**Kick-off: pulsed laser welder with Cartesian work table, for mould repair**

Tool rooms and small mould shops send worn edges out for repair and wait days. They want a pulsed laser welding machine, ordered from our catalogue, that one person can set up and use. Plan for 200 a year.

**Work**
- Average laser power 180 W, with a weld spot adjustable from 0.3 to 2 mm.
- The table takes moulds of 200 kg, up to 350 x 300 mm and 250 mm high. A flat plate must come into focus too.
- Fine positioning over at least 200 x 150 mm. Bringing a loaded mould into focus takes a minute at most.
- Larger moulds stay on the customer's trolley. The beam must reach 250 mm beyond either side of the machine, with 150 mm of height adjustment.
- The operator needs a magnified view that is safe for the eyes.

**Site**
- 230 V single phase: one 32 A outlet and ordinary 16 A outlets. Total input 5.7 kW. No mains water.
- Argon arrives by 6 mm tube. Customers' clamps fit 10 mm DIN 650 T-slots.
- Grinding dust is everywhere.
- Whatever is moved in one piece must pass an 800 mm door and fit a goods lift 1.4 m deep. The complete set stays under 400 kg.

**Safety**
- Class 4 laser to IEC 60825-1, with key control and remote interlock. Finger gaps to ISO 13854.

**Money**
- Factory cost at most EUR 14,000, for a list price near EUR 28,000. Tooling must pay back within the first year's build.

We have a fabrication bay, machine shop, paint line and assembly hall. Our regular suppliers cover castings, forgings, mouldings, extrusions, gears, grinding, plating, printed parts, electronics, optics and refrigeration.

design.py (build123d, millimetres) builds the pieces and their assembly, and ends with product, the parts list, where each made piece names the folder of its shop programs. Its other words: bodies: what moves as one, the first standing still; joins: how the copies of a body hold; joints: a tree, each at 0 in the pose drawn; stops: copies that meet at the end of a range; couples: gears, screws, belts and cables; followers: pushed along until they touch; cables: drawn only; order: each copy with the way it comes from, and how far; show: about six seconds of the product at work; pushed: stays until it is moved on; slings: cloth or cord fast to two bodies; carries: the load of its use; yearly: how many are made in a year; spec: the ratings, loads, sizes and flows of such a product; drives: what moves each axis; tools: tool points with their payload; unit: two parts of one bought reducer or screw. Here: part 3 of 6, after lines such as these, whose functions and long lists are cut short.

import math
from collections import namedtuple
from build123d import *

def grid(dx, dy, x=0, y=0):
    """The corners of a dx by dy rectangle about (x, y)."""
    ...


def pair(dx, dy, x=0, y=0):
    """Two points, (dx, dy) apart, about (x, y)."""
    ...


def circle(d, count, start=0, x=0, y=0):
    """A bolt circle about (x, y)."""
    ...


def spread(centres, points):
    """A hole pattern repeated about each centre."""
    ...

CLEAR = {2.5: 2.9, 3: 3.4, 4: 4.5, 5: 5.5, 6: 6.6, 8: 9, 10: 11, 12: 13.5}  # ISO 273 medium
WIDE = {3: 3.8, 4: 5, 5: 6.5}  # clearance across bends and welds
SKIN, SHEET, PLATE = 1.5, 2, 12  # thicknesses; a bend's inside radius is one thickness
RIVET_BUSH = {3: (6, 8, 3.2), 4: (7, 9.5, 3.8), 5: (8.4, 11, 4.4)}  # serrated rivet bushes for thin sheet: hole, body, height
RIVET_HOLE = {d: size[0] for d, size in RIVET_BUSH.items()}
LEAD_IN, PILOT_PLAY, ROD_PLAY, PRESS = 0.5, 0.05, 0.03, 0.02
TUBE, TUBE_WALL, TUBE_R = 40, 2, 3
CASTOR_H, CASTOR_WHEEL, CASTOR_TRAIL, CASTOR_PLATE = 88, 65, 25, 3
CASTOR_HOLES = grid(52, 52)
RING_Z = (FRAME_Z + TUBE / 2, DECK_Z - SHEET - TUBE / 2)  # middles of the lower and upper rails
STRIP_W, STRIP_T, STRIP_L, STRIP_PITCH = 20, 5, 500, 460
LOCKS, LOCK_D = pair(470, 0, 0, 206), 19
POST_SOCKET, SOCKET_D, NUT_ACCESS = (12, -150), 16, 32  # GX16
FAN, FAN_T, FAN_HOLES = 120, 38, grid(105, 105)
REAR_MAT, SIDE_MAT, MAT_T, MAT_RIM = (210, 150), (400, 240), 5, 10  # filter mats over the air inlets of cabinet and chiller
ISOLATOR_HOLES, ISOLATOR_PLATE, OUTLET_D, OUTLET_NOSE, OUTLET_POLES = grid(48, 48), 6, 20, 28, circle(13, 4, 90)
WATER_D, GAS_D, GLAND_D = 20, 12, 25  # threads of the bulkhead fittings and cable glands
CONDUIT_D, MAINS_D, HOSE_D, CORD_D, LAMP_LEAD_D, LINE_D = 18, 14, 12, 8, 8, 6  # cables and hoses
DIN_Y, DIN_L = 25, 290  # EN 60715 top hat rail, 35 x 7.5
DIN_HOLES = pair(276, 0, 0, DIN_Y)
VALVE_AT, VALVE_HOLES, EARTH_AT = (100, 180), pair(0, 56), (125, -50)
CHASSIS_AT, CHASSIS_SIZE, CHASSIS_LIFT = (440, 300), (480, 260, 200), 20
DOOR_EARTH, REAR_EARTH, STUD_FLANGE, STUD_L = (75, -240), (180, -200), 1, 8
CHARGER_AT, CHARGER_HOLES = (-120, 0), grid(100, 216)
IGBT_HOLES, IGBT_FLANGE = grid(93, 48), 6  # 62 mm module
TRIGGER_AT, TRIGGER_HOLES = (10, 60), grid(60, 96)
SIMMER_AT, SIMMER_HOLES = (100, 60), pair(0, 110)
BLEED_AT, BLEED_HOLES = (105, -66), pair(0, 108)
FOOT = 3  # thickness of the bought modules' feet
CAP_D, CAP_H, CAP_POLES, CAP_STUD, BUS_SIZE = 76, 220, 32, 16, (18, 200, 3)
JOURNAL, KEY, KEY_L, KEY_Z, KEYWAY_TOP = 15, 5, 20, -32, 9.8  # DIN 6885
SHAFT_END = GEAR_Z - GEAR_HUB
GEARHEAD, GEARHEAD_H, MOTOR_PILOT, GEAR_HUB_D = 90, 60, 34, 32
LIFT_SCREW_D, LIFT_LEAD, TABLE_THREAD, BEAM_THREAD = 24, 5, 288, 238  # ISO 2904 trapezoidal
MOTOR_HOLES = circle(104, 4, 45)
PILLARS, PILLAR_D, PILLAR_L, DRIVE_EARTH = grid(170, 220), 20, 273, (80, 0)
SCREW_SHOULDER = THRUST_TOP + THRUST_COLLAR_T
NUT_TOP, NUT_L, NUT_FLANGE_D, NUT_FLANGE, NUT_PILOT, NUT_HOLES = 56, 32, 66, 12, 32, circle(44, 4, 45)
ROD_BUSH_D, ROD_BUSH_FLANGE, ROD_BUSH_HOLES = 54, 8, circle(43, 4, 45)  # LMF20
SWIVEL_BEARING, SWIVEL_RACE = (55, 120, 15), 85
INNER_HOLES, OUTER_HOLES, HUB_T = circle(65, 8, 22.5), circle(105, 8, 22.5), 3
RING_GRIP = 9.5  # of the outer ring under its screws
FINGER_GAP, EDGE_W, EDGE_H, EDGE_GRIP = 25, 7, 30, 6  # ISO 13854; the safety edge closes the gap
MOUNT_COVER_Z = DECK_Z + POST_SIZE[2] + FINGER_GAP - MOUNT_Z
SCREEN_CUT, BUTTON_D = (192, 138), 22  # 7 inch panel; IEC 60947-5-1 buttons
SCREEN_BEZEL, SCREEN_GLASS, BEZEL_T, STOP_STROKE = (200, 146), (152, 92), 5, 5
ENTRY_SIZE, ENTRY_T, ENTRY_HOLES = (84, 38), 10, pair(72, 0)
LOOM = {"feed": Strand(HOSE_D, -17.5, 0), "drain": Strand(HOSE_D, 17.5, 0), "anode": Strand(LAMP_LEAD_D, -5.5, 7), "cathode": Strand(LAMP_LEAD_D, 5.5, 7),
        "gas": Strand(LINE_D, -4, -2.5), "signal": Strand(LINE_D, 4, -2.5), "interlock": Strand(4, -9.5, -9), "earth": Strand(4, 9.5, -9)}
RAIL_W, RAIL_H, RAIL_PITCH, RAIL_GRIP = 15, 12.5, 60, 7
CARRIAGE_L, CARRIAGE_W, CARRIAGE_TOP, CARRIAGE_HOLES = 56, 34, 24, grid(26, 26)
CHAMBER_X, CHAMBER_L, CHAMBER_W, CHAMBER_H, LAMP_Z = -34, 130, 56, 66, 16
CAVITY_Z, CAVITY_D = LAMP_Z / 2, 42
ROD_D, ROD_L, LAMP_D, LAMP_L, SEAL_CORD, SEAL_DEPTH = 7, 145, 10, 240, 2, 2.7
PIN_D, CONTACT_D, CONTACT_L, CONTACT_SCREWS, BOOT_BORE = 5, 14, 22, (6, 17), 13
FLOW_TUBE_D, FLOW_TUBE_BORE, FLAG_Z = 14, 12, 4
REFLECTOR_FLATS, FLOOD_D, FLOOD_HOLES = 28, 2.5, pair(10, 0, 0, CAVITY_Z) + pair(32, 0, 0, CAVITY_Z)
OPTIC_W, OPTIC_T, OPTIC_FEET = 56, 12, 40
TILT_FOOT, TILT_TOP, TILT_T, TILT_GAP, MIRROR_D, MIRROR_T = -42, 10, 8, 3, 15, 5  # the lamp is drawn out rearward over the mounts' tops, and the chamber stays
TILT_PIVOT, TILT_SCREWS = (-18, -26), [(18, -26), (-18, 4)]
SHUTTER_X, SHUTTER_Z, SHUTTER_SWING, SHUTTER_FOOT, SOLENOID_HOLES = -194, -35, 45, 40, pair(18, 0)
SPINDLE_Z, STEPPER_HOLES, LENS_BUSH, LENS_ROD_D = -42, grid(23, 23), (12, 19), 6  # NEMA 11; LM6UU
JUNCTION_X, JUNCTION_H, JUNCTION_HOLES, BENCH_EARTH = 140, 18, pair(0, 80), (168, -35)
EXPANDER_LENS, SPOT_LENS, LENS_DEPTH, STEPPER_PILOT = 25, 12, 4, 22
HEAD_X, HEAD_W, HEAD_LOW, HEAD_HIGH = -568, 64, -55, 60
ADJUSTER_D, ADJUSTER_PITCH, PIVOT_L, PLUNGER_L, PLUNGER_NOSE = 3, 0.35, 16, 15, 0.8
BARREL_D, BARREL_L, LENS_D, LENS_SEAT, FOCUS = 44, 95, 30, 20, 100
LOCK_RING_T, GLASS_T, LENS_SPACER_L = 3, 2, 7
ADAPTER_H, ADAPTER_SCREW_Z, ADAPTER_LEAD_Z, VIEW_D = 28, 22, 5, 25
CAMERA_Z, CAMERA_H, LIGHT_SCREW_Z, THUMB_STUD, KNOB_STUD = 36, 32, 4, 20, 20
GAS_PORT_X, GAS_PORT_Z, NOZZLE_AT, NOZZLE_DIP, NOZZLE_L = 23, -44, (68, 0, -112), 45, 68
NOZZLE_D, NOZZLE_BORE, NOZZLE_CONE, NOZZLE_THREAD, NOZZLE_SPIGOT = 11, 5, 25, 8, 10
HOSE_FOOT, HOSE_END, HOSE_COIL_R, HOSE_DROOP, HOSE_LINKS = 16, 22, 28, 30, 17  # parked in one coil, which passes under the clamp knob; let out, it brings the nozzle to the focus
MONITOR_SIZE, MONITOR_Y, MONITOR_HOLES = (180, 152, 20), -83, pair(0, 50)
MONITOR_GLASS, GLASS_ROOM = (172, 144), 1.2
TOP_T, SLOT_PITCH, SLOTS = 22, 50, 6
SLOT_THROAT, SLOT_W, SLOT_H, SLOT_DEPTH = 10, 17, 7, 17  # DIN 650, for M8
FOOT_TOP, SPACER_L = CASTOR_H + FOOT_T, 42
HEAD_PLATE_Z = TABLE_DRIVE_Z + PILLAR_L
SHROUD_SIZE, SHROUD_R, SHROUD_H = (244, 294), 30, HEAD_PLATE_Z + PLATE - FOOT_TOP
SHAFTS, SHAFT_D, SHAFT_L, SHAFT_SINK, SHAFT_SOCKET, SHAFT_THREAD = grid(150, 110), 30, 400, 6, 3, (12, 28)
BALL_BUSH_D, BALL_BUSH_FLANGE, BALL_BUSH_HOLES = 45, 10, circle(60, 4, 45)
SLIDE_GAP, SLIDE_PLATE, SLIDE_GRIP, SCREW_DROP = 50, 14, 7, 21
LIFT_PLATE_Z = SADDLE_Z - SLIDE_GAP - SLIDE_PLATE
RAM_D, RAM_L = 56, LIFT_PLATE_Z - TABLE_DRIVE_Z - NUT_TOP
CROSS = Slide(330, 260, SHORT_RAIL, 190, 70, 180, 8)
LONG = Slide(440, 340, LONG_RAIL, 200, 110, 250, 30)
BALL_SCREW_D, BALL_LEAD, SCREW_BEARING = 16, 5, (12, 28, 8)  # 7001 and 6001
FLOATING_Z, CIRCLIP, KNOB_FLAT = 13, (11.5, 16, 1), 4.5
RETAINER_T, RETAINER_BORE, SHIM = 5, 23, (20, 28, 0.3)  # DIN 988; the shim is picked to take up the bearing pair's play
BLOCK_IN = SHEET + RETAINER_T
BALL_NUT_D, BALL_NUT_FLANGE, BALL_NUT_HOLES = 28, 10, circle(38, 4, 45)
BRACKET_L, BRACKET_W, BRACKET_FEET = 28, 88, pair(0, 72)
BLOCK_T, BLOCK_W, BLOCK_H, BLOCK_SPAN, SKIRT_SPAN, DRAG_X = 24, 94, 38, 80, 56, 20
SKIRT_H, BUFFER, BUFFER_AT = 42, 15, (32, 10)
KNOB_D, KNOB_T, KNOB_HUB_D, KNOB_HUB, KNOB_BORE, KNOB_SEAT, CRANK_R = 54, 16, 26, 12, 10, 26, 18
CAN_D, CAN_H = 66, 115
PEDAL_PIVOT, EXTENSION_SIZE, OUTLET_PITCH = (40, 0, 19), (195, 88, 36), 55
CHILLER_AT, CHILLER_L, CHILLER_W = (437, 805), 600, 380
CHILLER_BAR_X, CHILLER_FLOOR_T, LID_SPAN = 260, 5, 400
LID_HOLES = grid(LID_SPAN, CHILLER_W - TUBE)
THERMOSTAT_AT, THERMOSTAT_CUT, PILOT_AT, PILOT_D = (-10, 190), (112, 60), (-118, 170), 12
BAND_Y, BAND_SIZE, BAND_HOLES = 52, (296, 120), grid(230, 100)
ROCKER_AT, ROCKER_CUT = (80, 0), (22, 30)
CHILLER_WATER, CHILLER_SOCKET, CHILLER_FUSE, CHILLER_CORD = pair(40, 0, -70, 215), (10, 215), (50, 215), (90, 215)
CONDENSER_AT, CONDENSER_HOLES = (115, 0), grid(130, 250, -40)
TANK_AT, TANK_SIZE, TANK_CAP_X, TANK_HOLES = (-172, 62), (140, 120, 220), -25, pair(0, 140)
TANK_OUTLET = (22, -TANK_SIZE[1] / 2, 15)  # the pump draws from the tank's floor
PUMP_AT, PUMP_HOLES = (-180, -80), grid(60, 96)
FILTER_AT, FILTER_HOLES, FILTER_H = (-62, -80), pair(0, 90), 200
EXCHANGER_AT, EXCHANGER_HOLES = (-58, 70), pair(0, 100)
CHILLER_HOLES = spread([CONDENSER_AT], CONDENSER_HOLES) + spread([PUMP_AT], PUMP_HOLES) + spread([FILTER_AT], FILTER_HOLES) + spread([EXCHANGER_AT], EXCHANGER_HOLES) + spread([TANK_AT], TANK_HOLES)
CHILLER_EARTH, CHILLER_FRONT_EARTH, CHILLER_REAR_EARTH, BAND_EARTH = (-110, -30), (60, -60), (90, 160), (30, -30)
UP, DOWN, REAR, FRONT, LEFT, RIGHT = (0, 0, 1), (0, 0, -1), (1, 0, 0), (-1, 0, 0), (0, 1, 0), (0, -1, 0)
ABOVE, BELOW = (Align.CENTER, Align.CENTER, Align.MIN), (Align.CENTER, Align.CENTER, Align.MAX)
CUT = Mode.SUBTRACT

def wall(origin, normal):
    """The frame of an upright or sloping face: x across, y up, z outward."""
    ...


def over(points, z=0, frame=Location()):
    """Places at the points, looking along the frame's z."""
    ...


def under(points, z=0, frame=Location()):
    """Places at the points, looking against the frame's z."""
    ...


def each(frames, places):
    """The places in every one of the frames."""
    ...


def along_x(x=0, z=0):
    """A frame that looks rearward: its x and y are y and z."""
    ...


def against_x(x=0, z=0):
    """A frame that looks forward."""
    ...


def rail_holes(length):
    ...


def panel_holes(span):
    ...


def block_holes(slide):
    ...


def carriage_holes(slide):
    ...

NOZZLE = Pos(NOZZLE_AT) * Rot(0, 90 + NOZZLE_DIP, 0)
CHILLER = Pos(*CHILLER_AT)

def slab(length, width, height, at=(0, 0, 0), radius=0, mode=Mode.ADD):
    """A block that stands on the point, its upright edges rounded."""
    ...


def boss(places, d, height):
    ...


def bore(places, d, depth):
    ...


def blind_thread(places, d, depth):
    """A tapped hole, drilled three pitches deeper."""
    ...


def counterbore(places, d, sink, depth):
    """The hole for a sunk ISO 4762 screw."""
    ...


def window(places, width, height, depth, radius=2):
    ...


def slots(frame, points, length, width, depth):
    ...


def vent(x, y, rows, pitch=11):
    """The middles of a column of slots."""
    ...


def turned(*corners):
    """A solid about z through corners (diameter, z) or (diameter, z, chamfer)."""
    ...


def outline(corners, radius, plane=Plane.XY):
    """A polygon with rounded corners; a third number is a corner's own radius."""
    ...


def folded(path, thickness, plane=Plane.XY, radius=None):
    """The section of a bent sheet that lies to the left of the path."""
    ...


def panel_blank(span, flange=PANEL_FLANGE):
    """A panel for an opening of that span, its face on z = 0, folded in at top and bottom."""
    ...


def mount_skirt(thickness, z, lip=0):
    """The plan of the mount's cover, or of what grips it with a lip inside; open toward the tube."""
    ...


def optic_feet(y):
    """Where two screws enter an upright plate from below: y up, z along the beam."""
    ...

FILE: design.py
def make_bush_plate():
    with BuildPart() as plate:
        slab(SHROUD_SIZE[0] - 6, SHROUD_SIZE[1] - 6, PLATE, radius=SHROUD_R - 3)
        window([Pos(0, -27, PLATE)], NUT_FLANGE_D + 4, 124, PLATE, 30)  # nut, ram and sensor bar pass
        bore(over(SHAFTS, PLATE), BALL_BUSH_D + PILOT_PLAY, PLATE)
        bore(over(spread(SHAFTS, BALL_BUSH_HOLES), PLATE), 6, PLATE)
        bore(over(PILLARS, PLATE), CLEAR[8], PLATE)
    return plate.part


def make_ram():
    with BuildPart() as ram:
        boss([(0, 0)], RAM_D, RAM_L)
        bore([(0, 0, RAM_L)], NUT_PILOT, RAM_L)
        blind_thread(under(NUT_HOLES) + over(NUT_HOLES, RAM_L), 5, 11)
    return ram.part


def make_guide_shaft():
    with BuildPart() as shaft:
        turned((0, 0), (SHAFT_D, 0, 1), (SHAFT_D, SHAFT_L, LEAD_IN), (0, SHAFT_L))
        blind_thread([(0, 0, SHAFT_L)], *SHAFT_THREAD)
    return shaft.part


def carriage_seats(slide, frame):
    """Holes for the screws that come from below into a slide's carriages and nut bracket."""
    counterbore(under(carriage_holes(slide), 0, frame), 4, SLIDE_PLATE - SLIDE_GRIP, SLIDE_PLATE)
    counterbore(under(BRACKET_FEET, 0, frame), 6, SLIDE_PLATE - SLIDE_GRIP, SLIDE_PLATE)


def make_lift_plate():
    with BuildPart() as plate:
        slab(*SHROUD_SIZE, SLIDE_PLATE, radius=SHROUD_R)
        carriage_seats(CROSS, Location())
        counterbore(over(NUT_HOLES, SLIDE_PLATE), 5, SLIDE_PLATE - SLIDE_GRIP, SLIDE_PLATE)
        counterbore(over(SHAFTS, SLIDE_PLATE), SHAFT_THREAD[0], SHAFT_SINK, SLIDE_PLATE)
        bore(under(SHAFTS), SHAFT_D + ROD_PLAY, SHAFT_SOCKET)
    return plate.part


def make_saddle():
    with BuildPart() as saddle:
        slab(CROSS.length, CROSS.width, SLIDE_PLATE, radius=2 * SHEET)
        carriage_seats(LONG, Rot(0, 0, 90))
        bore(under(spread(pair(0, CROSS.gauge), rail_holes(CROSS.rail))), 4, SLIDE_PLATE)
        bore(under(block_holes(CROSS)), 5, SLIDE_PLATE)
    return saddle.part


def make_top_blank():
    with BuildPart() as top:
        slab(LONG.length, LONG.width, TOP_T, radius=2 * SHEET)
        blind_thread(under(spread(pair(0, LONG.gauge), rail_holes(LONG.rail))), 4, 11)
        blind_thread(under(block_holes(LONG)), 5, 14)
    return top.part


def make_table_top():
    with BuildPart() as top:
        add(make_top_blank())
        with Locations((0, 0, TOP_T - SLOT_DEPTH)), GridLocations(1, SLOT_PITCH, 1, SLOTS):
            Box(LONG.length, SLOT_THROAT, SLOT_DEPTH, align=ABOVE, mode=CUT)
            Box(LONG.length, SLOT_W, SLOT_H, align=ABOVE, mode=CUT)
    return top.part


def make_riser():
    height = SLIDE_GAP - CARRIAGE_TOP
    with BuildPart() as riser:
        slab(CARRIAGE_L, CARRIAGE_W + 2, height, radius=2)
        bore(over(CARRIAGE_HOLES, height), CLEAR[4], height)
    return riser.part


def make_bearing_block():  # z along the ball screw from the block's outer face, y up
    with BuildPart() as block:
        slab(BLOCK_W, BLOCK_H, BLOCK_T, (0, SCREW_DROP - BLOCK_H / 2, 0), 1)
        bore([(0, 0, BLOCK_T)], 22, BLOCK_T)
        bore(under([(0, 0)]), SCREW_BEARING[1], 2 * SCREW_BEARING[2] + SHIM[2])
        chamfer(block.faces().sort_by(Axis.Z)[0].inner_wires()[0].edges(), LEAD_IN)
        blind_thread(under(pair(SKIRT_SPAN, 0)), 4, 11)
        blind_thread(over([BUFFER_AT], BLOCK_T), 5, 12)
        bore([wall((x, SCREW_DROP, BLOCK_T / 2), LEFT) for x, _ in pair(BLOCK_SPAN, 0)], CLEAR[5], BLOCK_H)
        bore([wall((0, SCREW_DROP - BLOCK_H, DRAG_X), RIGHT)], 4, BLOCK_H - SCREW_DROP)
    return block.part


def make_bearing_retainer():  # takes the ball screw's thrust
    with BuildPart() as retainer:
        slab(BLOCK_W, BLOCK_H, RETAINER_T, (0, SCREW_DROP - BLOCK_H / 2 - 0.5, 0), 2)
        bore([(0, 0, RETAINER_T)], RETAINER_BORE, RETAINER_T)
        bore(over(pair(SKIRT_SPAN, 0), RETAINER_T), WIDE[4], RETAINER_T)
    return retainer.part


def make_nut_bracket():  # z along the ball screw, y up
    height = SLIDE_GAP - 2
    with BuildPart() as bracket:
        slab(BRACKET_W, height, BRACKET_L, (0, SCREW_DROP - SLIDE_GAP + height / 2, 0), 1)
        bore([(0, 0, BRACKET_L)], BALL_NUT_D + 0.5, BRACKET_L)
        blind_thread(under(BALL_NUT_HOLES), 5, 12)
        blind_thread([wall((y, SCREW_DROP - SLIDE_GAP, BRACKET_L / 2), RIGHT) for _, y in BRACKET_FEET], 6, 15)
    return bracket.part


def skirt(slide):
    """Half of a slide's skirt, about the point where the ball screw passes its end."""
    leg, side = slide.length / 2 - 0.5, slide.width / 2
    with BuildPart() as half:
        extrude(folded([(leg, side), (0, side), (0, -side), (leg, -side)], SHEET, Plane.XY.offset(SCREW_DROP - 0.5)), -SKIRT_H)
        bore([against_x()], RETAINER_BORE, SHEET)
        bore(over(pair(SKIRT_SPAN, 0), 0, against_x()), CLEAR[4], SHEET)
    return half.part


def make_saddle_skirt():
    return skirt(CROSS)


def make_top_skirt():
    return skirt(LONG)


def make_hand_knob():
    top = KNOB_HUB + KNOB_T
    with BuildPart() as knob:
        turned((KNOB_BORE, 0, LEAD_IN), (KNOB_HUB_D, 0, LEAD_IN), (KNOB_HUB_D, KNOB_HUB), (KNOB_D, KNOB_HUB, 1.5), (KNOB_D, top, 1.5), (KNOB_BORE, top, LEAD_IN))
        bore([wall((0, KNOB_HUB_D / 2, KNOB_HUB / 2), LEFT)], 5, KNOB_HUB_D / 2)
        bore([(0, CRANK_R, top)], 5, KNOB_T)
    return knob.part


# ======== Chiller

def make_chiller_floor():
    with BuildPart() as floor:
        slab(CHILLER_L - 2 * TUBE - 2, CHILLER_W - 2 * TUBE - 2, -CHILLER_FLOOR_T, radius=3)
        bore(over(CHILLER_HOLES + [CHILLER_EARTH]), 5, CHILLER_FLOOR_T)
    return floor.part


def make_chiller_front():
    span = CHILLER_W - 2 * TUBE
    with BuildPart() as panel:
        panel_blank(span)
        bore(over(panel_holes(span)), WIDE[5], SKIN)
        window(over([THERMOSTAT_AT]), *THERMOSTAT_CUT, SKIN, 1)
        bore(over([PILOT_AT]), PILOT_D + 0.3, SKIN)
        window(over([ROCKER_AT], 0, Pos(0, BAND_Y)), ROCKER_CUT[0] + 12, ROCKER_CUT[1] + 12, SKIN)
        bore(over(BAND_HOLES, 0, Pos(0, BAND_Y)), RIVET_HOLE[3], SKIN)
        bore(over([BAND_EARTH], 0, Pos(0, BAND_Y)), 22, SKIN)  # round the switch plate's earth stud
    return panel.part


def make_switch_plate():
    with BuildPart() as plate:
        slab(*BAND_SIZE, SKIN, radius=2)
        window(over([ROCKER_AT], SKIN), *ROCKER_CUT, SKIN, 1)
        bore(over(BAND_HOLES, SKIN), CLEAR[3], SKIN)
    return plate.part


def make_chiller_side():
    span = CHILLER_L - 2 * TUBE
    with BuildPart() as panel:
        panel_blank(span)
        bore(over(panel_holes(span)), WIDE[5], SKIN)
        slots(Location(), [slot for x in (-130, 0, 130) for slot in vent(x, -90, 14, 16)], 110, 8, SKIN)  # air inlet
    return panel.part


def make_chiller_rear():
    span = CHILLER_W - 2 * TUBE
    with BuildPart() as panel:
        panel_blank(span)
        bore(over(panel_holes(span)), WIDE[5], SKIN)
        slots(Location(), vent(-60, -60, 22, 16) + vent(60, -60, 22, 16), 110, 8, SKIN)
        bore(over(CHILLER_WATER), WATER_D + 0.3, SKIN)
        bore(over([CHILLER_SOCKET, CHILLER_CORD]), SOCKET_D + 0.3, SKIN)
        bore(over([CHILLER_FUSE]), PILOT_D + 0.3, SKIN)
    return panel.part


def make_chiller_lid():
    with BuildPart() as lid:
        slab(CHILLER_L - 10, CHILLER_W - 10, SKIN, radius=5)
        bore(over(LID_HOLES, SKIN), WIDE[5], SKIN)
    return lid.part


# ======== Standard parts

# Screws in the drives, slides, beam unit and head are set with medium thread lock.
FASTENERS = {
    "ISO4762 M2.5x16": ["Stepper screw"],
    "ISO4762 M3x5": ["Roll stop screw"],
    "ISO4762 M3x6": ["Board screw", "Solenoid screw"],
    "ISO4762 M4x10": ["Module screw", "Valve screw", "Sink screw", "Fan screw", "Shutter screw", "Junction screw", "Monitor screw", "Pod entry screw"],
    "ISO4762 M4x16": ["Rail screw", "Bench screw", "Neck screw", "Spigot screw", "Tube entry screw"],
    "ISO4762 M4x20": ["Optic screw"],
    "ISO4762 M4x30": ["Chamber screw"],
    "ISO4762 M4x40": ["Riser screw"],
    "ISO4762 M4x45": ["Mirror mount screw"],
    "ISO4762 M5x8": ["Chassis screw", "Pole screw", "Pod screw", "Chiller screw", "Swivel stop screw"],
    "ISO4762 M5x10": ["Earth screw"],
    "ISO4762 M5x16": ["Control plate screw", "Cable clamp screw", "Housing screw", "Ram screw", "Rod bush screw"],
    "ISO4762 M5x20": ["Lift nut screw", "Outer ring screw", "Nut flange screw"],
    "ISO4762 M5x25": ["Inner ring screw", "Shroud screw"],
    "ISO4762 M5x50": ["Block screw"],
    "ISO4762 M5x60": ["Cradle screw"],
    "ISO4762 M6x16": ["Transistor screw"],
    "ISO4762 M6x20": ["Seat screw", "Bush screw", "Bracket screw"],
    "ISO4762 M6x25": ["Column screw", "Sensor bar screw", "Clamp block screw"],
    "ISO4762 M6x40": ["Collar screw"],
    "ISO4762 M6x70": ["Motor screw"],
    "ISO4762 M8x12": ["Castor screw"],
    "ISO4762 M8x16": ["Stop washer screw"],
    "ISO4762 M8x25": ["Pillar screw"],
    "ISO4762 M8x90": ["Foot screw"],
    "ISO4762 M12x30": ["Shaft screw"],
    "ISO7380 M3x6": ["Cover screw", "Switch plate screw"],
    "ISO7380 M4x8": ["Hatch screw", "DIN rail screw", "Mount cover screw", "Pod back screw", "Tube screw"],
    "ISO7380 M4x12": ["Roll ring screw"],
    "ISO7380 M4x16": ["Skirt screw", "Main switch screw"],
    "ISO7380 M4x20": ["End plate screw"],
    "ISO7380 M5x10": ["Panel screw", "Post screw"],
    "ISO7380 M5x16": ["Deck screw", "Door peg", "Lid screw"],
    "ISO7380 M6x25": ["Guide screw"],
    "ISO4026 M3x5": ["Contact screw"],
    "ISO4026 M5x8": ["Knob screw"],
    "ISO4026 M6x8": ["Gear screw"],
    "ISO4026 M6x10": ["Retaining screw"],
}


def make_screw(name):
    standard, size = next(size for size, names in FASTENERS.items() if name in names).split(" M")
    d, length = map(float, size.split("x"))
    head = {"ISO4762": [(1.5 * d + (0.75 if d < 3 else 1), 0), (1.5 * d + (0.75 if d < 3 else 1), d, d / 10), (0, d)],
            "ISO7380": [(1.9 * d, 0), (1.9 * d, 0.1 * d), (1.6 * d, 0.3 * d), (0.8 * d, 0.55 * d), (0, 0.55 * d)], "ISO4026": [(0, 0)]}[standard]
    with BuildPart() as screw:
        turned((0, -length), (d, -length), (d, 0), *head)
        with BuildSketch(Plane.XY.offset(head[-1][1])):
            RegularPolygon(d * {"ISO4762": 0.4, "ISO7380": 0.3, "ISO4026": 0.25}[standard], 6, major_radius=False)
        extrude(amount=-0.4 * d, mode=CUT)
    return screw.part


def make_sleeve(inside, outside, length):
    """Any plain bush, ring or tube; with no inside, a pin or a disc."""
    with BuildPart() as sleeve:
        turned((inside, 0), (outside, 0), (outside, length), (inside, length))
    return sleeve.part


def make_dowel(d, length):
    with BuildPart() as pin:
        turned((0, 0), (d, 0, LEAD_IN), (d, length, LEAD_IN), (0, length))
    return pin.part


def make_inner_ring(d, outside, width):
    return make_sleeve(d, d + 0.32 * (outside - d), width)


def make_outer_ring(d, outside, width):
    return make_sleeve(d + 0.32 * (outside - d) + 0.06, outside, width)


def hexagon(flats, z, height):
    with BuildSketch(Plane.XY.offset(z)) as section:
        RegularPolygon(flats / 2, 6, major_radius=False)
    extrude(section.sketch, height)


def make_panel_nut(d):
    with BuildPart() as nut:
        hexagon(d + 5, 0, 4)
        bore([(0, 0, 4)], d, 4)
    return nut.part


def make_standoff(d, height):
    with BuildPart() as standoff:
        hexagon(1.8 * d, 0, height)
        boss(under([(0, 0)]), d, 2 * d)
        bore([(0, 0, height)], d, 2 * d)
    return standoff.part


def make_rivet_bush(d, sheet):
    hole, body, height = RIVET_BUSH[d]
    with BuildPart() as bush:
        turned((d, 0), (hole, 0), (hole, -sheet), (body, -sheet), (body, -sheet - height), (d, -sheet - height))
    return bush.part


def make_weld_stud():
    with BuildPart() as stud:
        turned((0, 0), (6.5, 0), (6.5, STUD_FLANGE), (5, STUD_FLANGE), (5, STUD_L), (0, STUD_L))
    return stud.part


def make_cable_clamp():
    with BuildPart() as clamp:
        slab(12, 20, 2, (0, -3, 0))
        boss([along_x(-6, 4.5) * Pos(-13, 0)], 8, 12)
        bore([along_x(6, 4.5) * Pos(-13, 0)], 4.8, 12)
        bore([(0, 0, 2)], CLEAR[5], 2)
    return clamp.part


def make_drag_screw():
    with BuildPart() as screw:
        turned((0, -9), (2.5, -9), (2.5, -8), (4, -8), (4, 0), (0, 0))
        with BuildSketch():
            RegularPolygon(1, 6, major_radius=False)
        extrude(amount=-2, mode=CUT)
    return screw.part


def make_pivot_screw():  # ISO 4027, from its point
    with BuildPart() as screw:
        turned((0, 0.2), (0.4, 0.2), (4, 2), (4, PIVOT_L), (0, PIVOT_L))
        with BuildSketch(Plane.XY.offset(PIVOT_L)):
            RegularPolygon(1, 6, major_radius=False)
        extrude(amount=-2, mode=CUT)
    return screw.part


def make_plunger(d, length, nose):
    with BuildPart() as plunger:
        turned((0, 0), (0.4 * d, 0, 0.3), (0.4 * d, nose), (d, nose), (d, length), (0, length))
        slab(d, 0.6, -0.7, (0, 0, length), mode=CUT)
    return plunger.part


def make_rubber_mount():
    with BuildPart() as mount:
        turned((0, -6), (5, -6), (5, 0), (20, 0), (20, CHASSIS_LIFT), (5, CHASSIS_LIFT), (5, CHASSIS_LIFT - 8), (0, CHASSIS_LIFT - 8))
    return mount.part


def make_bumper(d, height):
    with BuildPart() as bumper:
        turned((0, -10), (5, -10), (5, 0), (d, 0), (d, height, 1), (0, height))
    return bumper.part


def make_grommet(d):
    with BuildPart() as grommet:
        turned((d - 4, -4), (d + 3, -4), (d + 3, -SHEET), (d, -SHEET), (d, 0), (d + 6, 0), (d + 6, 3, 1), (d - 4, 3))
    return grommet.part


def make_gland(d, cable_d):
    with BuildPart() as gland:
        turned((0, -10), (d, -10), (d, 0), (d + 3, 0), (d + 3, 26, 2), (0, 26))
        hexagon(d + 4, 0, 5)
        bore([(0, 0, 26)], cable_d + 0.2, 36)
    return gland.part


def make_cable_entry():  # split; its rubber inserts grip and seal each line
    with BuildPart() as entry:
        with BuildSketch():
            SlotOverall(*ENTRY_SIZE)
        extrude(amount=ENTRY_T)
        for d, side, layer in LOOM.values():
            bore([(side, -layer, ENTRY_T)], d, ENTRY_T)
        bore(over(ENTRY_HOLES, ENTRY_T), 4, ENTRY_T)
    return entry.part


def union_nut(place, d):
    """The nut that clamps a hose of that diameter on a spout; the place is the spout's tip."""
    with BuildSketch(Plane(place)) as section:
        RegularPolygon(d / 2 + 1.5, 6, major_radius=False)
        Circle(d / 2, mode=CUT)
    extrude(section.sketch, -8)
    boss([place * Pos(0, 0, -10)], d + 2, 2)


def make_bulkhead(d):
    with BuildPart() as fitting:
        turned((d / 2 - 2, -26), (d / 2, -26), (d / 2, -10), (d, -10), (d, 5), (d / 2, 5), (d / 2, 24), (d / 2 - 2, 24))
        hexagon(d + 4, 0, 5)
        for tip in over([(0, 0)], 24) + under([(0, 0)], -26):
            union_nut(tip, HOSE_D if d == WATER_D else LINE_D)
        bore([(0, 0, 24)], d / 2 - 2, 50)
    return fitting.part


def make_outlet():  # its live contacts lie in holes
    with BuildPart() as outlet:
        turned((0, -16), (OUTLET_D, -16), (OUTLET_D, 0), (34, 0), (34, 3), (OUTLET_NOSE, 3), (OUTLET_NOSE, 16), (0, 16))
        bore(over(OUTLET_POLES, 16), 2.5, 14)
    return outlet.part


def make_table_plug():  # its earth pin makes first and breaks last
    with BuildPart() as plug:
        turned((OUTLET_NOSE, 3), (36, 3), (36, 22), (28, 22), (28, 50), (16, 60), (0, 60), (0, 17), (OUTLET_NOSE, 17))
        boss(under(OUTLET_POLES[:1], 17), 2.4, 13)
        boss(under(OUTLET_POLES[1:], 17), 2.4, 10)
    return plug.part


def make_socket(pins):
    with BuildPart() as socket:
        turned((0, -10), (SOCKET_D, -10), (SOCKET_D, 0), (20, 0), (20, 2), (SOCKET_D, 2), (SOCKET_D, 10), (13, 10), (13, 3), (0, 3))
        boss(over(circle(8, pins), 3), 1.5, 6)
    return socket.part


def make_plug():
    with BuildPart() as plug:
        turned((SOCKET_D, 2), (19, 2), (19, 12), (16, 12), (16, 26), (11, 34), (0, 34), (0, 11), (SOCKET_D, 11))
    return plug.part


def key_shape(mode):
    with BuildSketch(Plane(along_x(JOURNAL / 2 - 3, KEY_Z))) as plan:
        SlotOverall(KEY_L, KEY, rotation=90)
    extrude(plan.sketch, KEY, mode=mode)


def make_parallel_key():
    with BuildPart() as key:
        key_shape(Mode.ADD)
    return key.part


def make_circlip():
    with BuildPart() as clip:
        add(make_sleeve(*CIRCLIP))
        slab(4, 8, CIRCLIP[2], (CIRCLIP[1] / 2 - 0.2, 0, 0), 1.5)
        slab(CIRCLIP[1], 1.2, CIRCLIP[2], (CIRCLIP[1] / 2, 0, 0), mode=CUT)
        bore(under(pair(0, 4.4, CIRCLIP[1] / 2)), 1.7, CIRCLIP[2])
    return clip.part


def make_gas_fitting():
    with BuildPart() as fitting:
        turned((2.5, -4), (5, -4), (5, 0), (10, 0), (10, 18, 1), (LINE_D, 18), (LINE_D, 6), (2.5, 6))
        hexagon(11, 6, 6)
        bore([(0, 0, 18)], LINE_D, 12)
    return fitting.part


def make_o_ring(inside, cord):
    with BuildPart() as ring:
        Torus((inside + cord) / 2, cord / 2)
    return ring.part


def make_thumb_screw(d, head_d, head_h, stud=THUMB_STUD):
    with BuildPart() as screw:
        turned((0, -stud), (d, -stud), (d, 0), (head_d, 0, 1), (head_d, head_h, 1), (0, head_h))
    return screw.part


def make_clamp_lever(stud):
    with BuildPart() as lever:
        turned((0, -stud), (6, -stud), (6, 0), (10, 0), (10, 4), (14, 4), (14, 20, 2), (0, 20))
        extrude(outline([(0, 8), (45, 24), (45, 30), (0, 18)], 2, Plane.XZ), 4, both=True)
    return lever.part


def make_crank_handle():
    with BuildPart() as handle:
        turned((0, -10), (5, -10), (5, 0), (10, 0), (12, 32, 2), (0, 32))
    return handle.part


# ======== Units bought as such

def make_castor_fork():
    axle = CASTOR_WHEEL / 2 - CASTOR_H
    with BuildPart() as fork:
        extrude(outline([(-CASTOR_TRAIL - 12, axle - 10), (-CASTOR_TRAIL + 8, axle - 10), (24, -12), (-26, -12)], 3, Plane.XZ), 18, both=True)
        slab(120, 29, -CASTOR_H, (0, 0, -16), mode=CUT)
        slab(70, 70, -CASTOR_PLATE, radius=8)
        boss(under([(0, 0)]), 52, 13)
        boss([wall((-CASTOR_TRAIL, -19, axle), LEFT)], 8, 38)
        bore(CASTOR_HOLES, CLEAR[8], CASTOR_PLATE)
    return fork.part


def make_castor_wheel():
    with BuildPart() as wheel:
        turned((8.1, -14.4), (18, -14.4), (18, -9), (44, -9), (46, -14), (CASTOR_WHEEL, -14, 3), (CASTOR_WHEEL, 14, 3), (46, 14), (44, 9), (18, 9), (18, 14.4), (8.1, 14.4))
    return wheel.part


def make_levelling_foot():
    with BuildPart() as foot:
        turned((0, 0), (50, 0), (50, 6), (18, 16), (12, 16), (12, FOOT_TOP - 2), (0, FOOT_TOP - 2))
        hexagon(19, 16, 8)
    return foot.part


def make_lock_barrel():
    with BuildPart() as barrel:
        turned((0, -14), (LOCK_D, -14), (LOCK_D, 0), (26, 0), (26, 5, 2), (0, 5))
        slab(2, 9, -4, (0, 0, 5), mode=CUT)
    return barrel.part


def make_lock_cam():
    with BuildPart() as cam:
        boss(under([(0, 0)], -SKIN), 25, STRIP_T + 2)
        slab(30, 16, -2, (15, 0, -SKIN - STRIP_T), 3)
        bore([(0, 0)], LOCK_D, 10)
    return cam.part


def make_main_switch():
    with BuildPart() as switch:
        slab(58, 58, -50, (0, 0, -SKIN), 4)
        slab(6, 6, 14, (0, 0, -SKIN))
        bore(over(ISOLATOR_HOLES, -SKIN), 4, 12)
    return switch.part

def make_main_switch_front():
    with BuildPart() as front:
        slab(64, 64, ISOLATOR_PLATE, radius=3)
        boss([(0, 0)], 38, ISOLATOR_PLATE + 3)
        slab(10, 44, ISOLATOR_PLATE + 26, radius=4)
        slab(6.2, 6.2, 14, mode=CUT)
        bore(over(ISOLATOR_HOLES, ISOLATOR_PLATE), CLEAR[4], ISOLATOR_PLATE)
    return front.part


def make_safety_edge():
    with BuildPart() as edge:
        extrude(mount_skirt(EDGE_W, MOUNT_COVER_Z + EDGE_GRIP - EDGE_H, 1), EDGE_H)
        extrude(mount_skirt(SKIN, MOUNT_COVER_Z), EDGE_GRIP, mode=CUT)
    return edge.part


def make_fan():
    with BuildPart() as fan:
        slab(FAN, FAN, FAN_T, radius=6)
        bore([(0, 0, FAN_T)], FAN - 5, FAN_T)
        boss([(0, 0)], 54, FAN_T - 2)
        with PolarLocations(42, 4):
            Box(33, 5, 4, align=ABOVE)
        with Locations((0, 0, FAN_T / 2 + 2)), PolarLocations(39, 5):
            Box(32, 34, 1.5, rotation=(40, 0, 0))
        bore(under(FAN_HOLES), 4, 12)
    return fan.part


def make_filter_mat(size):
    with BuildPart() as mat:
        slab(*size, MAT_T, radius=4)
        slab(*[side - 2 * MAT_RIM for side in size], -1, (0, 0, MAT_T), mode=CUT)
    return mat.part


def make_din_rail():
    with BuildPart() as rail:
        extrude(folded([(-17.5, 6.5), (-13.5, 6.5), (-13.5, 0), (13.5, 0), (13.5, 6.5), (17.5, 6.5)], 1, Plane.YZ, 0.5), DIN_L / 2, both=True)
        bore(over([(x, 0) for x, _ in DIN_HOLES], 1), CLEAR[4], 1)
    return rail.part


def make_din_device(_, width, height, depth):
    """A device that clips onto the top hat rail, with its terminals on both shoulders."""
    with BuildPart() as device:
        slab(width, height, depth - 18, (0, 0, 4))
        slab(width, height - 30, 14, (0, 0, depth - 14))
        slab(width, 35, 1, (0, 0, 6.5), mode=CUT)
        slab(width, 33.8, 3, (0, 0, 3.5), mode=CUT)
        bore(over(grid(width / 2, height - 14), depth - 14), min(5, width / 3), 6)
    return device.part


def foot_plate(length, width, holes, d):
    slab(length, width, FOOT)
    bore(over(holes, FOOT), CLEAR[d], FOOT)


def make_gas_valve():
    with BuildPart() as valve:
        foot_plate(30, 68, VALVE_HOLES, 4)
        slab(30, 36, 26)
        boss([(0, 0)], 28, 62)
        boss([along_x(-30, 16)], 12, 60)
    return valve.part


def make_terminal_strip():
    with BuildPart() as terminals:
        foot_plate(22, 92, JUNCTION_HOLES, 4)
        slab(22, 68, JUNCTION_H)
        with Locations((0, 0, JUNCTION_H)), GridLocations(12, 5.5, 2, 12):
            Cylinder(1.8, 5, align=BELOW, mode=CUT)
    return terminals.part


def make_charger():
    with BuildPart() as charger:
        foot_plate(120, 232, CHARGER_HOLES, 4)
        slab(120, 196, 130, radius=3)
        boss(over(grid(80, 140), 130), 14, 10)
        boss(over(pair(50, 0, 40), 0, along_x(60, 90)), 36, 22)  # resonant capacitors
    return charger.part


def make_transistor():
    with BuildPart() as module:
        slab(106, 62, IGBT_FLANGE, radius=3)
        slab(80, 62, 26)
        boss([(x, 0, 26) for x in (-28, 0, 28)], 14, 4)
        bore(over(IGBT_HOLES, IGBT_FLANGE), CLEAR[6], IGBT_FLANGE)
    return module.part


def make_trigger_transformer():
    with BuildPart() as transformer:
        foot_plate(76, 110, TRIGGER_HOLES, 4)
        slab(36, 84, 112)
        boss([along_x(-36, 58)], 74, 72)
        boss(over(pair(0, 56), 112), 12, 10)
    return transformer.part


def make_simmer_module():
    with BuildPart() as module:
        foot_plate(56, 124, SIMMER_HOLES, 4)
        slab(40, 34, 36, (0, 26, 0))
        boss([along_x(-24, 17) * Pos(-24, 0)], 30, 48)
        boss(pair(26, 0), 12, 28)
    return module.part


def make_bleed_resistor():
    with BuildPart() as resistor:
        foot_plate(56, 120, BLEED_HOLES, 4)
        slab(48, 90, 42, radius=3)
    return resistor.part


def make_capacitor():
    with BuildPart() as capacitor:
        turned((0, -CAP_STUD), (12, -CAP_STUD), (12, 0), (CAP_D, 0, 2), (CAP_D, CAP_H - 5, 2), (0, CAP_H - 5))
        boss(over(pair(CAP_POLES, 0), CAP_H - 5), 13, 5)
        bore(over(pair(CAP_POLES, 0), CAP_H), 5, 9)
    return capacitor.part


def make_nut(d):  # ISO 4032
    flats, height = {5: (8, 4.7), 12: (18, 10.8)}[d]
    with BuildPart() as nut:
        hexagon(flats, 0, height)
        bore([(0, 0, height)], d, height)
    return nut.part


def make_gear_motor(length):
    with BuildPart() as motor:
        slab(GEARHEAD, GEARHEAD, GEARHEAD_H, radius=6)
        turned((0, -4), (MOTOR_PILOT, -4), (MOTOR_PILOT, 1), (GEARHEAD - 4, 1), (GEARHEAD - 4, length, 6), (0, length))
        slab(44, 44, 14, (0, 0, length), 4)  # terminal box
        bore(over(MOTOR_HOLES, GEARHEAD_H), CLEAR[6], GEARHEAD_H)
        bore(under([(0, 0)], -4), JOURNAL + 0.06, 44)
    return motor.part


def make_motor_shaft():
    with BuildPart() as shaft:
        turned((0, SHAFT_END), (JOURNAL, SHAFT_END, LEAD_IN), (JOURNAL, 40), (0, 40))
        key_shape(CUT)
    return shaft.part


def make_lead_screw(length):
    d = LIFT_SCREW_D
    with BuildPart() as screw:
        turned((0, SHAFT_END), (JOURNAL, SHAFT_END, LEAD_IN), (JOURNAL, SCREW_SHOULDER), (d, SCREW_SHOULDER), (d, SCREW_SHOULDER + length, 2), (0, SCREW_SHOULDER + length))
        bore([(0, 0, SCREW_SHOULDER + length)], 8, 16)
        key_shape(CUT)
    return screw.part


def make_lift_nut():
    d = LIFT_SCREW_D
    with BuildPart() as nut:
        turned((d, -NUT_L), (34, -NUT_L), (34, -NUT_FLANGE), (NUT_FLANGE_D, -NUT_FLANGE), (NUT_FLANGE_D, 0), (NUT_PILOT - 0.5, 0), (NUT_PILOT - 0.5, 3, LEAD_IN), (d, 3))
        bore(NUT_HOLES, CLEAR[5], NUT_FLANGE)
    return nut.part


def make_swivel_outer_ring():
    _, outside, width = SWIVEL_BEARING
    with BuildPart() as ring:
        add(make_sleeve(SWIVEL_RACE + 0.06, outside, width))
        counterbore(over(OUTER_HOLES, width), 5, width - RING_GRIP, width)
    return ring.part


def make_swivel_inner_ring():
    inside, _, width = SWIVEL_BEARING
    with BuildPart() as ring:
        add(make_sleeve(inside, SWIVEL_RACE, width))
        bore(over(INNER_HOLES, width), 5, width)
    return ring.part


def rail_section(play=0):
    side = RAIL_W / 2 + play
    half = [(side, 0), (side, 6), (side - 1.5, 7.5), (side - 1.5, 8.5), (side, 10), (side, RAIL_H + play)]
    return outline(half + [(-y, z) for y, z in half[::-1]], 0, Plane.YZ)


def make_profile_rail(length):
    with BuildPart() as rail:
        extrude(rail_section(), length / 2, both=True)
        counterbore(over(rail_holes(length), RAIL_H), 4, RAIL_H - RAIL_GRIP, RAIL_H)
    return rail.part


def make_carriage():
    with BuildPart() as carriage:
        slab(40, CARRIAGE_W, CARRIAGE_TOP - 4.5, (0, 0, 4.5))
        slab(CARRIAGE_L, CARRIAGE_W - 1, CARRIAGE_TOP - 5.5, (0, 0, 4.5))  # end caps with their wipers
        extrude(rail_section(0.04), CARRIAGE_L, both=True, mode=CUT)
        bore(over(CARRIAGE_HOLES, CARRIAGE_TOP), 4, 8)
    return carriage.part


def make_ball_screw(slide):
    journal, shoulder, near, far = SCREW_BEARING[0], BLOCK_IN + 2 * SCREW_BEARING[2], -slide.reach, slide.length - FLOATING_Z
    with BuildPart() as screw:
        turned((0, near - KNOB_SEAT), (KNOB_BORE, near - KNOB_SEAT, LEAD_IN), (KNOB_BORE, near), (journal, near), (journal, shoulder), (BALL_SCREW_D, shoulder), (BALL_SCREW_D, far - SCREW_BEARING[2]),
               (journal, far - SCREW_BEARING[2]), (journal, far), (CIRCLIP[0], far), (CIRCLIP[0], far + 1.1), (journal, far + 1.1), (journal, far + 4, LEAD_IN), (0, far + 4))
        slab(KNOB_BORE, 2, -KNOB_SEAT, (0, KNOB_FLAT + 1, near), mode=CUT)
    return screw.part


def make_ball_nut():
    with BuildPart() as nut:
        turned((BALL_SCREW_D, -BALL_NUT_FLANGE), (48, -BALL_NUT_FLANGE), (48, 0), (BALL_NUT_D, 0), (BALL_NUT_D, 40, LEAD_IN), (BALL_SCREW_D, 40))
        Box(50, 40, 100, mode=Mode.INTERSECT)
        bore(BALL_NUT_HOLES, CLEAR[5], BALL_NUT_FLANGE)
    return nut.part


def make_bearing_nut():
    with BuildPart() as nut:
        boss([(0, 0)], 16.5, 3)
        hexagon(17, 3, 5)
        bore([(0, 0, 8)], SCREW_BEARING[0], 8)
    return nut.part


def make_ball_bush():
    with BuildPart() as bush:
        turned((SHAFT_D + 0.04, -66), (BALL_BUSH_D, -66, 1), (BALL_BUSH_D, -BALL_BUSH_FLANGE), (74, -BALL_BUSH_FLANGE), (74, 0), (BALL_BUSH_D, 0), (BALL_BUSH_D, 57, 1), (SHAFT_D + 0.04, 57))
        bore(BALL_BUSH_HOLES, CLEAR[6], BALL_BUSH_FLANGE)
    return bush.part


def make_rod_bush():
    with BuildPart() as bush:
        turned((PILLAR_D + ROD_PLAY, -42), (32, -42, LEAD_IN), (32, -ROD_BUSH_FLANGE), (ROD_BUSH_D, -ROD_BUSH_FLANGE), (ROD_BUSH_D, 0), (PILLAR_D + ROD_PLAY, 0))
        bore(ROD_BUSH_HOLES, CLEAR[5], ROD_BUSH_FLANGE)
    return bush.part


def make_bellows():
    folds, height = 18, LIFT_PLATE_Z - HEAD_PLATE_Z - PLATE
    with BuildPart() as bellows:
        for cloth, mode in ((0, Mode.ADD), (3.5, CUT)):
            for k in range(folds + 1):
                inset = 2 + cloth + 18 * (k % 2)
                with BuildSketch(Plane.XY.offset(k * height / folds)):
                    RectangleRounded(SHROUD_SIZE[0] - 2 * inset, SHROUD_SIZE[1] - 2 * inset, SHROUD_R - inset)
            loft(ruled=True, mode=mode)
        for z in (0, height - 1):  # a flat collar at each end
            slab(SHROUD_SIZE[0] - 6, SHROUD_SIZE[1] - 6, 1, (0, 0, z), SHROUD_R - 3)
            slab(SHROUD_SIZE[0] - 44, SHROUD_SIZE[1] - 44, 1, (0, 0, z), SHROUD_R - 22, CUT)
    return bellows.part


def make_panel_unit(cut, bezel, depth, sheet, face):
    """A device that clips into a panel's cut-out, with a recess for its glass or rocker."""
    with BuildPart() as unit:
        slab(*bezel, BEZEL_T, radius=3)
        slab(cut[0] - 0.4, cut[1] - 0.4, -depth, radius=1.5)
        slab(cut[0] + 1, cut[1] / 3, -2, (0, 0, -sheet))
        slab(*face, -1, (0, 0, BEZEL_T), mode=CUT)
    return unit.part


def make_glass(size, thickness=1):
    with BuildPart() as glass:
        slab(*size, thickness)
    return glass.part


def make_button_body():
    with BuildPart() as body:
        turned((0, -44), (20, -44), (20, -14), (BUTTON_D, -14), (BUTTON_D, 0), (30, 0), (30, 10, 2), (16, 10), (16, -8), (0, -8))
    return body.part


def make_stop_head():
    with BuildPart() as head:
        turned((0, STOP_STROKE - 8), (15.9, STOP_STROKE - 8), (15.9, 18), (40, 18, 1), (40, 28), (32, 34), (0, 36))
    return head.part


def make_switch_key():
    with BuildPart() as key:
        boss([(0, 0, -8)], 15.9, 19)
        slab(2, 22, 22, (0, 0, 11))
        slab(20, 44, 2, (0, -28, 26), 6)  # the spare key hangs from it
    return key.part


def make_lift_pendant():
    with BuildPart() as pendant:
        slab(80, 72, 26, radius=8)
        boss(over(grid(36, 32), 26), 20, 4)
    return pendant.part


def make_reflector():  # water runs along its two flats
    with BuildPart() as reflector:
        with BuildSketch():
            Circle(CAVITY_D / 2 - 0.1)
            Rectangle(REFLECTOR_FLATS, CAVITY_D, mode=Mode.INTERSECT)
            SlotCenterToCenter(LAMP_Z, FLOW_TUBE_D + 0.1, rotation=90, mode=CUT)
        extrude(amount=CHAMBER_L)
    return reflector.part


def make_flash_lamp():
    half = LAMP_L / 2
    with BuildPart() as lamp:
        turned((0, -half - 12), (PIN_D, -half - 12), (PIN_D, -half), (LAMP_D, -half, 1), (LAMP_D, half, 1), (PIN_D, half), (PIN_D, half + 12), (0, half + 12))
    return lamp.part


def make_contact_boot():  # stretched over the contact
    with BuildPart() as boot:
        turned((BOOT_BORE, 0), (CONTACT_D + 4, 0), (CONTACT_D + 4, CONTACT_L + 2), (LAMP_LEAD_D + 3, CONTACT_L + 10), (LAMP_LEAD_D, CONTACT_L + 10), (LAMP_LEAD_D, CONTACT_L), (BOOT_BORE, CONTACT_L))
    return boot.part


def make_mirror_mount():
    height, middle = TILT_TOP - TILT_FOOT, (TILT_TOP + TILT_FOOT) / 2
    with BuildPart() as mount:
        slab(OPTIC_W, height, OPTIC_T, (0, middle, 0), 2)
        slab(OPTIC_W, height, -TILT_T, (0, middle, -TILT_GAP), 2)
        boss(under([TILT_PIVOT]), 5, TILT_GAP)
        boss(over(TILT_SCREWS, -TILT_GAP), 6, OPTIC_T + 18)
        boss(over(TILT_SCREWS, OPTIC_T), 11, 4)  # lock nuts
        boss(over(TILT_SCREWS, OPTIC_T + 10), 12, 10)  # knobs
        bore([(0, 0, OPTIC_T)], MIRROR_D - 3, OPTIC_T + TILT_GAP + TILT_T)
        bore(under([(0, 0)], -TILT_GAP - TILT_T), MIRROR_D + 0.1, MIRROR_T)
        bore(optic_feet(TILT_FOOT), 4, 11)
    return mount.part


def make_water_elbow():
    with BuildPart() as elbow:
        turned((0, -8), (10, -8), (10, 0), (15, 0), (15, 21, 2), (0, 21))
        boss([along_x(0, 13)], 10, 20)
        union_nut(along_x(20, 13), HOSE_D)
        bore([along_x(20, 13)], 8, 20)
        bore(under([(0, 0)], -8), 7, 26)
    return elbow.part


def make_shutter_solenoid():
    with BuildPart() as solenoid:
        turned((0, -20), (26, -20, 1), (26, 0), (4.06, 0), (4.06, -14), (0, -14))
        bore(SOLENOID_HOLES, 3, 6)
    return solenoid.part


def make_shutter_shaft():
    with BuildPart() as shaft:
        boss([(0, 0, -14)], 4, 23)
        for x, y in pair(5.1, 0):
            slab(2, 4, 4, (x, y, SHEET + FLAG_Z), mode=CUT)
    return shaft.part


def make_stepper():
    with BuildPart() as motor:
        slab(28, 28, 32, radius=2)
        boss(under([(0, 0)]), STEPPER_PILOT, 2)
        bore(under([(0, 0)], -2), 5.06, 22)
        bore(under(STEPPER_HOLES), 2.5, 5)
    return motor.part


def make_focus_lens():
    with BuildPart() as lens:
        boss([(0, 0)], LENS_D, GLASS_T)
        with BuildSketch(Plane.XZ):
            with BuildLine():
                Polyline((12.5, GLASS_T), (0, GLASS_T), (0, GLASS_T + 1.5))
                RadiusArc((0, GLASS_T + 1.5), (12.5, GLASS_T), FOCUS / 2 + 3)
            make_face()
        revolve(axis=Axis.Z)
    return lens.part


def make_ring_light():
    with BuildPart() as light:
        turned((BARREL_D + 0.2, -7), (78, -7, 2), (78, 7), (66, 15), (BARREL_D + 0.2, 15))
        bore([wall((0, 40, LIGHT_SCREW_Z), LEFT)], 4, 20)
    return light.part


def make_camera_lens():
    with BuildPart() as lens:
        turned((0, -12), (VIEW_D, -12), (VIEW_D, 0), (34, 0), (34, 12), (30, 12), (30, 20), (34, 20), (34, CAMERA_Z), (VIEW_D, CAMERA_Z), (VIEW_D, CAMERA_Z + 4), (0, CAMERA_Z + 4))
        boss([along_x(0, CAMERA_Z - 5)], 6, 30)
    return lens.part


def make_camera():
    with BuildPart() as camera:
        slab(34, 34, CAMERA_H, radius=3)
        bore(under([(0, 0)]), VIEW_D, 5)
    return camera.part


def make_camera_back():
    with BuildPart() as back:
        slab(36, 36, 7, radius=3)
        boss(over(pair(16, 0), 7), 9, 6)
    return back.part


def make_jointed_hose():
    start, end = Vector(HEAD_W / 2 + HOSE_FOOT, 0, GAS_PORT_Z), (NOZZLE * Pos(0, 0, -HOSE_END)).position
    coil = circle(2 * HOSE_COIL_R, HOSE_LINKS, -90, 0, HOSE_COIL_R)
    with BuildPart() as hose:
        boss([along_x(HEAD_W / 2 - 6, GAS_PORT_Z)], 6, 6)
        boss([along_x(HEAD_W / 2, GAS_PORT_Z)], 12, HOSE_FOOT)
        for k, point in enumerate(coil + coil[:1]):
            with Locations(start + (end - start) * k / HOSE_LINKS + Vector(point).rotate(Axis.Y, HOSE_DROOP)):
                Sphere(7.5)
        boss([NOZZLE * Pos(0, 0, -HOSE_END)], 12, HOSE_END)
        bore([NOZZLE], NOZZLE_THREAD, NOZZLE_SPIGOT + 1)
    return hose.part


def make_monitor():
    with BuildPart() as monitor:
        slab(*MONITOR_SIZE, radius=4)
        slab(*[size + 2 * GLASS_ROOM for size in MONITOR_GLASS], -1, (0, 0, MONITOR_SIZE[2]), mode=CUT)
        boss(over(pair(30, 0, 7), 0, against_x(-MONITOR_SIZE[0] / 2, 14)), 10, 22)
        bore(under(MONITOR_HOLES), 4, 10)
    return monitor.part


def make_can():
    with BuildPart() as can:
        turned((0, 0), (CAN_D - 16, 0), (CAN_D, 8), (CAN_D, CAN_H - 14), (CAN_D - 12, CAN_H - 3), (CAN_D - 12, CAN_H), (CAN_D - 15, CAN_H), (CAN_D - 17, CAN_H - 4), (0, CAN_H - 4))
    return can.part


def make_pedal_base():
    with BuildPart() as base:
        slab(104, 100, 8, radius=6)
        slab(16, 80, 24, (PEDAL_PIVOT[0], 0, 0))
        boss([wall((PEDAL_PIVOT[0], -52, PEDAL_PIVOT[2]), LEFT)], 5, 104)
    return base.part


def make_pedal_treadle():
    with BuildPart() as treadle:
        extrude(outline([(-50, 14), (52, 11), (52, 32), (-50, 26)], 2, Plane.XZ), 50, both=True)
        slab(26, 80.4, 27, (PEDAL_PIVOT[0], 0, 0), mode=CUT)
        bore([wall((PEDAL_PIVOT[0], 50, PEDAL_PIVOT[2]), LEFT)], 5.1, 100)
    return treadle.part


def make_extension_socket():
    with BuildPart() as socket:
        slab(*EXTENSION_SIZE, radius=14)
        chamfer(socket.edges().group_by(Axis.Z)[-1], 5)
        bore(over(spread([(x, 0) for x in (-OUTLET_PITCH, 0, OUTLET_PITCH)], pair(0, 19)), EXTENSION_SIZE[2]), 4.8, 20)
    return socket.part


def make_mains_plug():
    with BuildPart() as plug:
        turned((0, 0), (38, 0), (34, 22, 4), (0, 22))
        boss(under(pair(0, 19)), 4.8, 19)
    return plug.part


def make_supply_plug():
    with BuildPart() as plug:
        turned((0, 0), (28, 0), (32, 25), (60, 50), (60, 100), (57, 100), (57, 145), (51, 145), (51, 105), (0, 105))
        boss(over(circle(25, 3), 105), 6, 36)
    return plug.part


def make_condensing_unit():
    with BuildPart() as unit:
        foot_plate(260, 280, CONDENSER_HOLES, 5)
        boss([(-48, 0)], 160, 290)  # compressor
        fillet(unit.edges().group_by(Axis.Z)[-1], 40)
        slab(58, 280, 450, (113, 0, 0))  # condenser
        boss([along_x(40, 240)], 270, 45)  # fan shroud
        bore([against_x(40, 240)], 260, 30)
        boss([along_x(34, 240)], 80, 40)
        boss([(20, 95)], 36, 150)  # drier
    return unit.part


def make_tank():
    with BuildPart() as tank:
        slab(*TANK_SIZE, radius=15)
        fillet(tank.edges().group_by(Axis.Z)[-1], 10)
        foot_plate(90, 160, TANK_HOLES, 5)
        boss([(TANK_CAP_X, 0, TANK_SIZE[2])], 60, 18)
        boss([(TANK_CAP_X, 0, TANK_SIZE[2] + 18)], 74, 16)  # cap with the return fitting and level switch
        boss([(TANK_CAP_X, 0, TANK_SIZE[2] + 34)], 12, 16)
        boss([wall(TANK_OUTLET, RIGHT)], 18, 23)
        boss([Pos(TANK_OUTLET) * Pos(0, -14)], HOSE_D, 30)  # hose elbow
    return tank.part


def make_pump():
    with BuildPart() as pump:
        foot_plate(76, 110, PUMP_HOLES, 5)
        slab(60, 40, 16)
        boss([along_x(-35, 50)], 86, 105)
        boss([along_x(-65, 50)], 70, 30)
        boss([(-50, y, 70) for y in (-18, 18)], 12, 34)
    return pump.part


def make_water_filter():
    with BuildPart() as cartridge:
        foot_plate(40, 104, FILTER_HOLES, 5)
        turned((0, 0), (66, 0), (70, FILTER_H - 35), (76, FILTER_H - 35), (76, FILTER_H, 4), (16, FILTER_H), (16, FILTER_H - 12), (0, FILTER_H - 12))
        boss([against_x(-30, FILTER_H - 18)], 12, 22)
    return cartridge.part


def make_flow_switch():
    with BuildPart() as switch:
        turned((0, -10), (16, -10), (16, 0), (28, 0), (28, 50), (12, 50), (12, 66), (0, 66))
        slab(20, 16, 30, (18, 0, 10))
    return switch.part


def make_heat_exchanger():
    with BuildPart() as exchanger:
        foot_plate(64, 116, EXCHANGER_HOLES, 5)
        slab(64, 76, 300, radius=8)
        boss(over(pair(0, 40), 300) + over(pair(0, 240), 0, along_x(32, 150)), 12, 16)
    return exchanger.part


# ======== Assembly

def copies(piece, places):
    return [place * piece for place in places]


def screws(name, places):
    return copies(make_screw(name), places)


def rings(*starts):
    """A rail's places in the lower and the upper ring, each by its first corner and heading."""
    return [Pos(x, y, z) * Rot(0, 0, heading) for z in RING_Z for x, y, heading in starts]


def chiller_rings(x, y, heading):
    return each([CHILLER], rings((x, y, heading), (-x, -y, heading + 180)))


def strips(walls, span):
    return each(walls, over(pair(span - STRIP_W, 0), -SKIN))


ORIGIN = [(0, 0)]
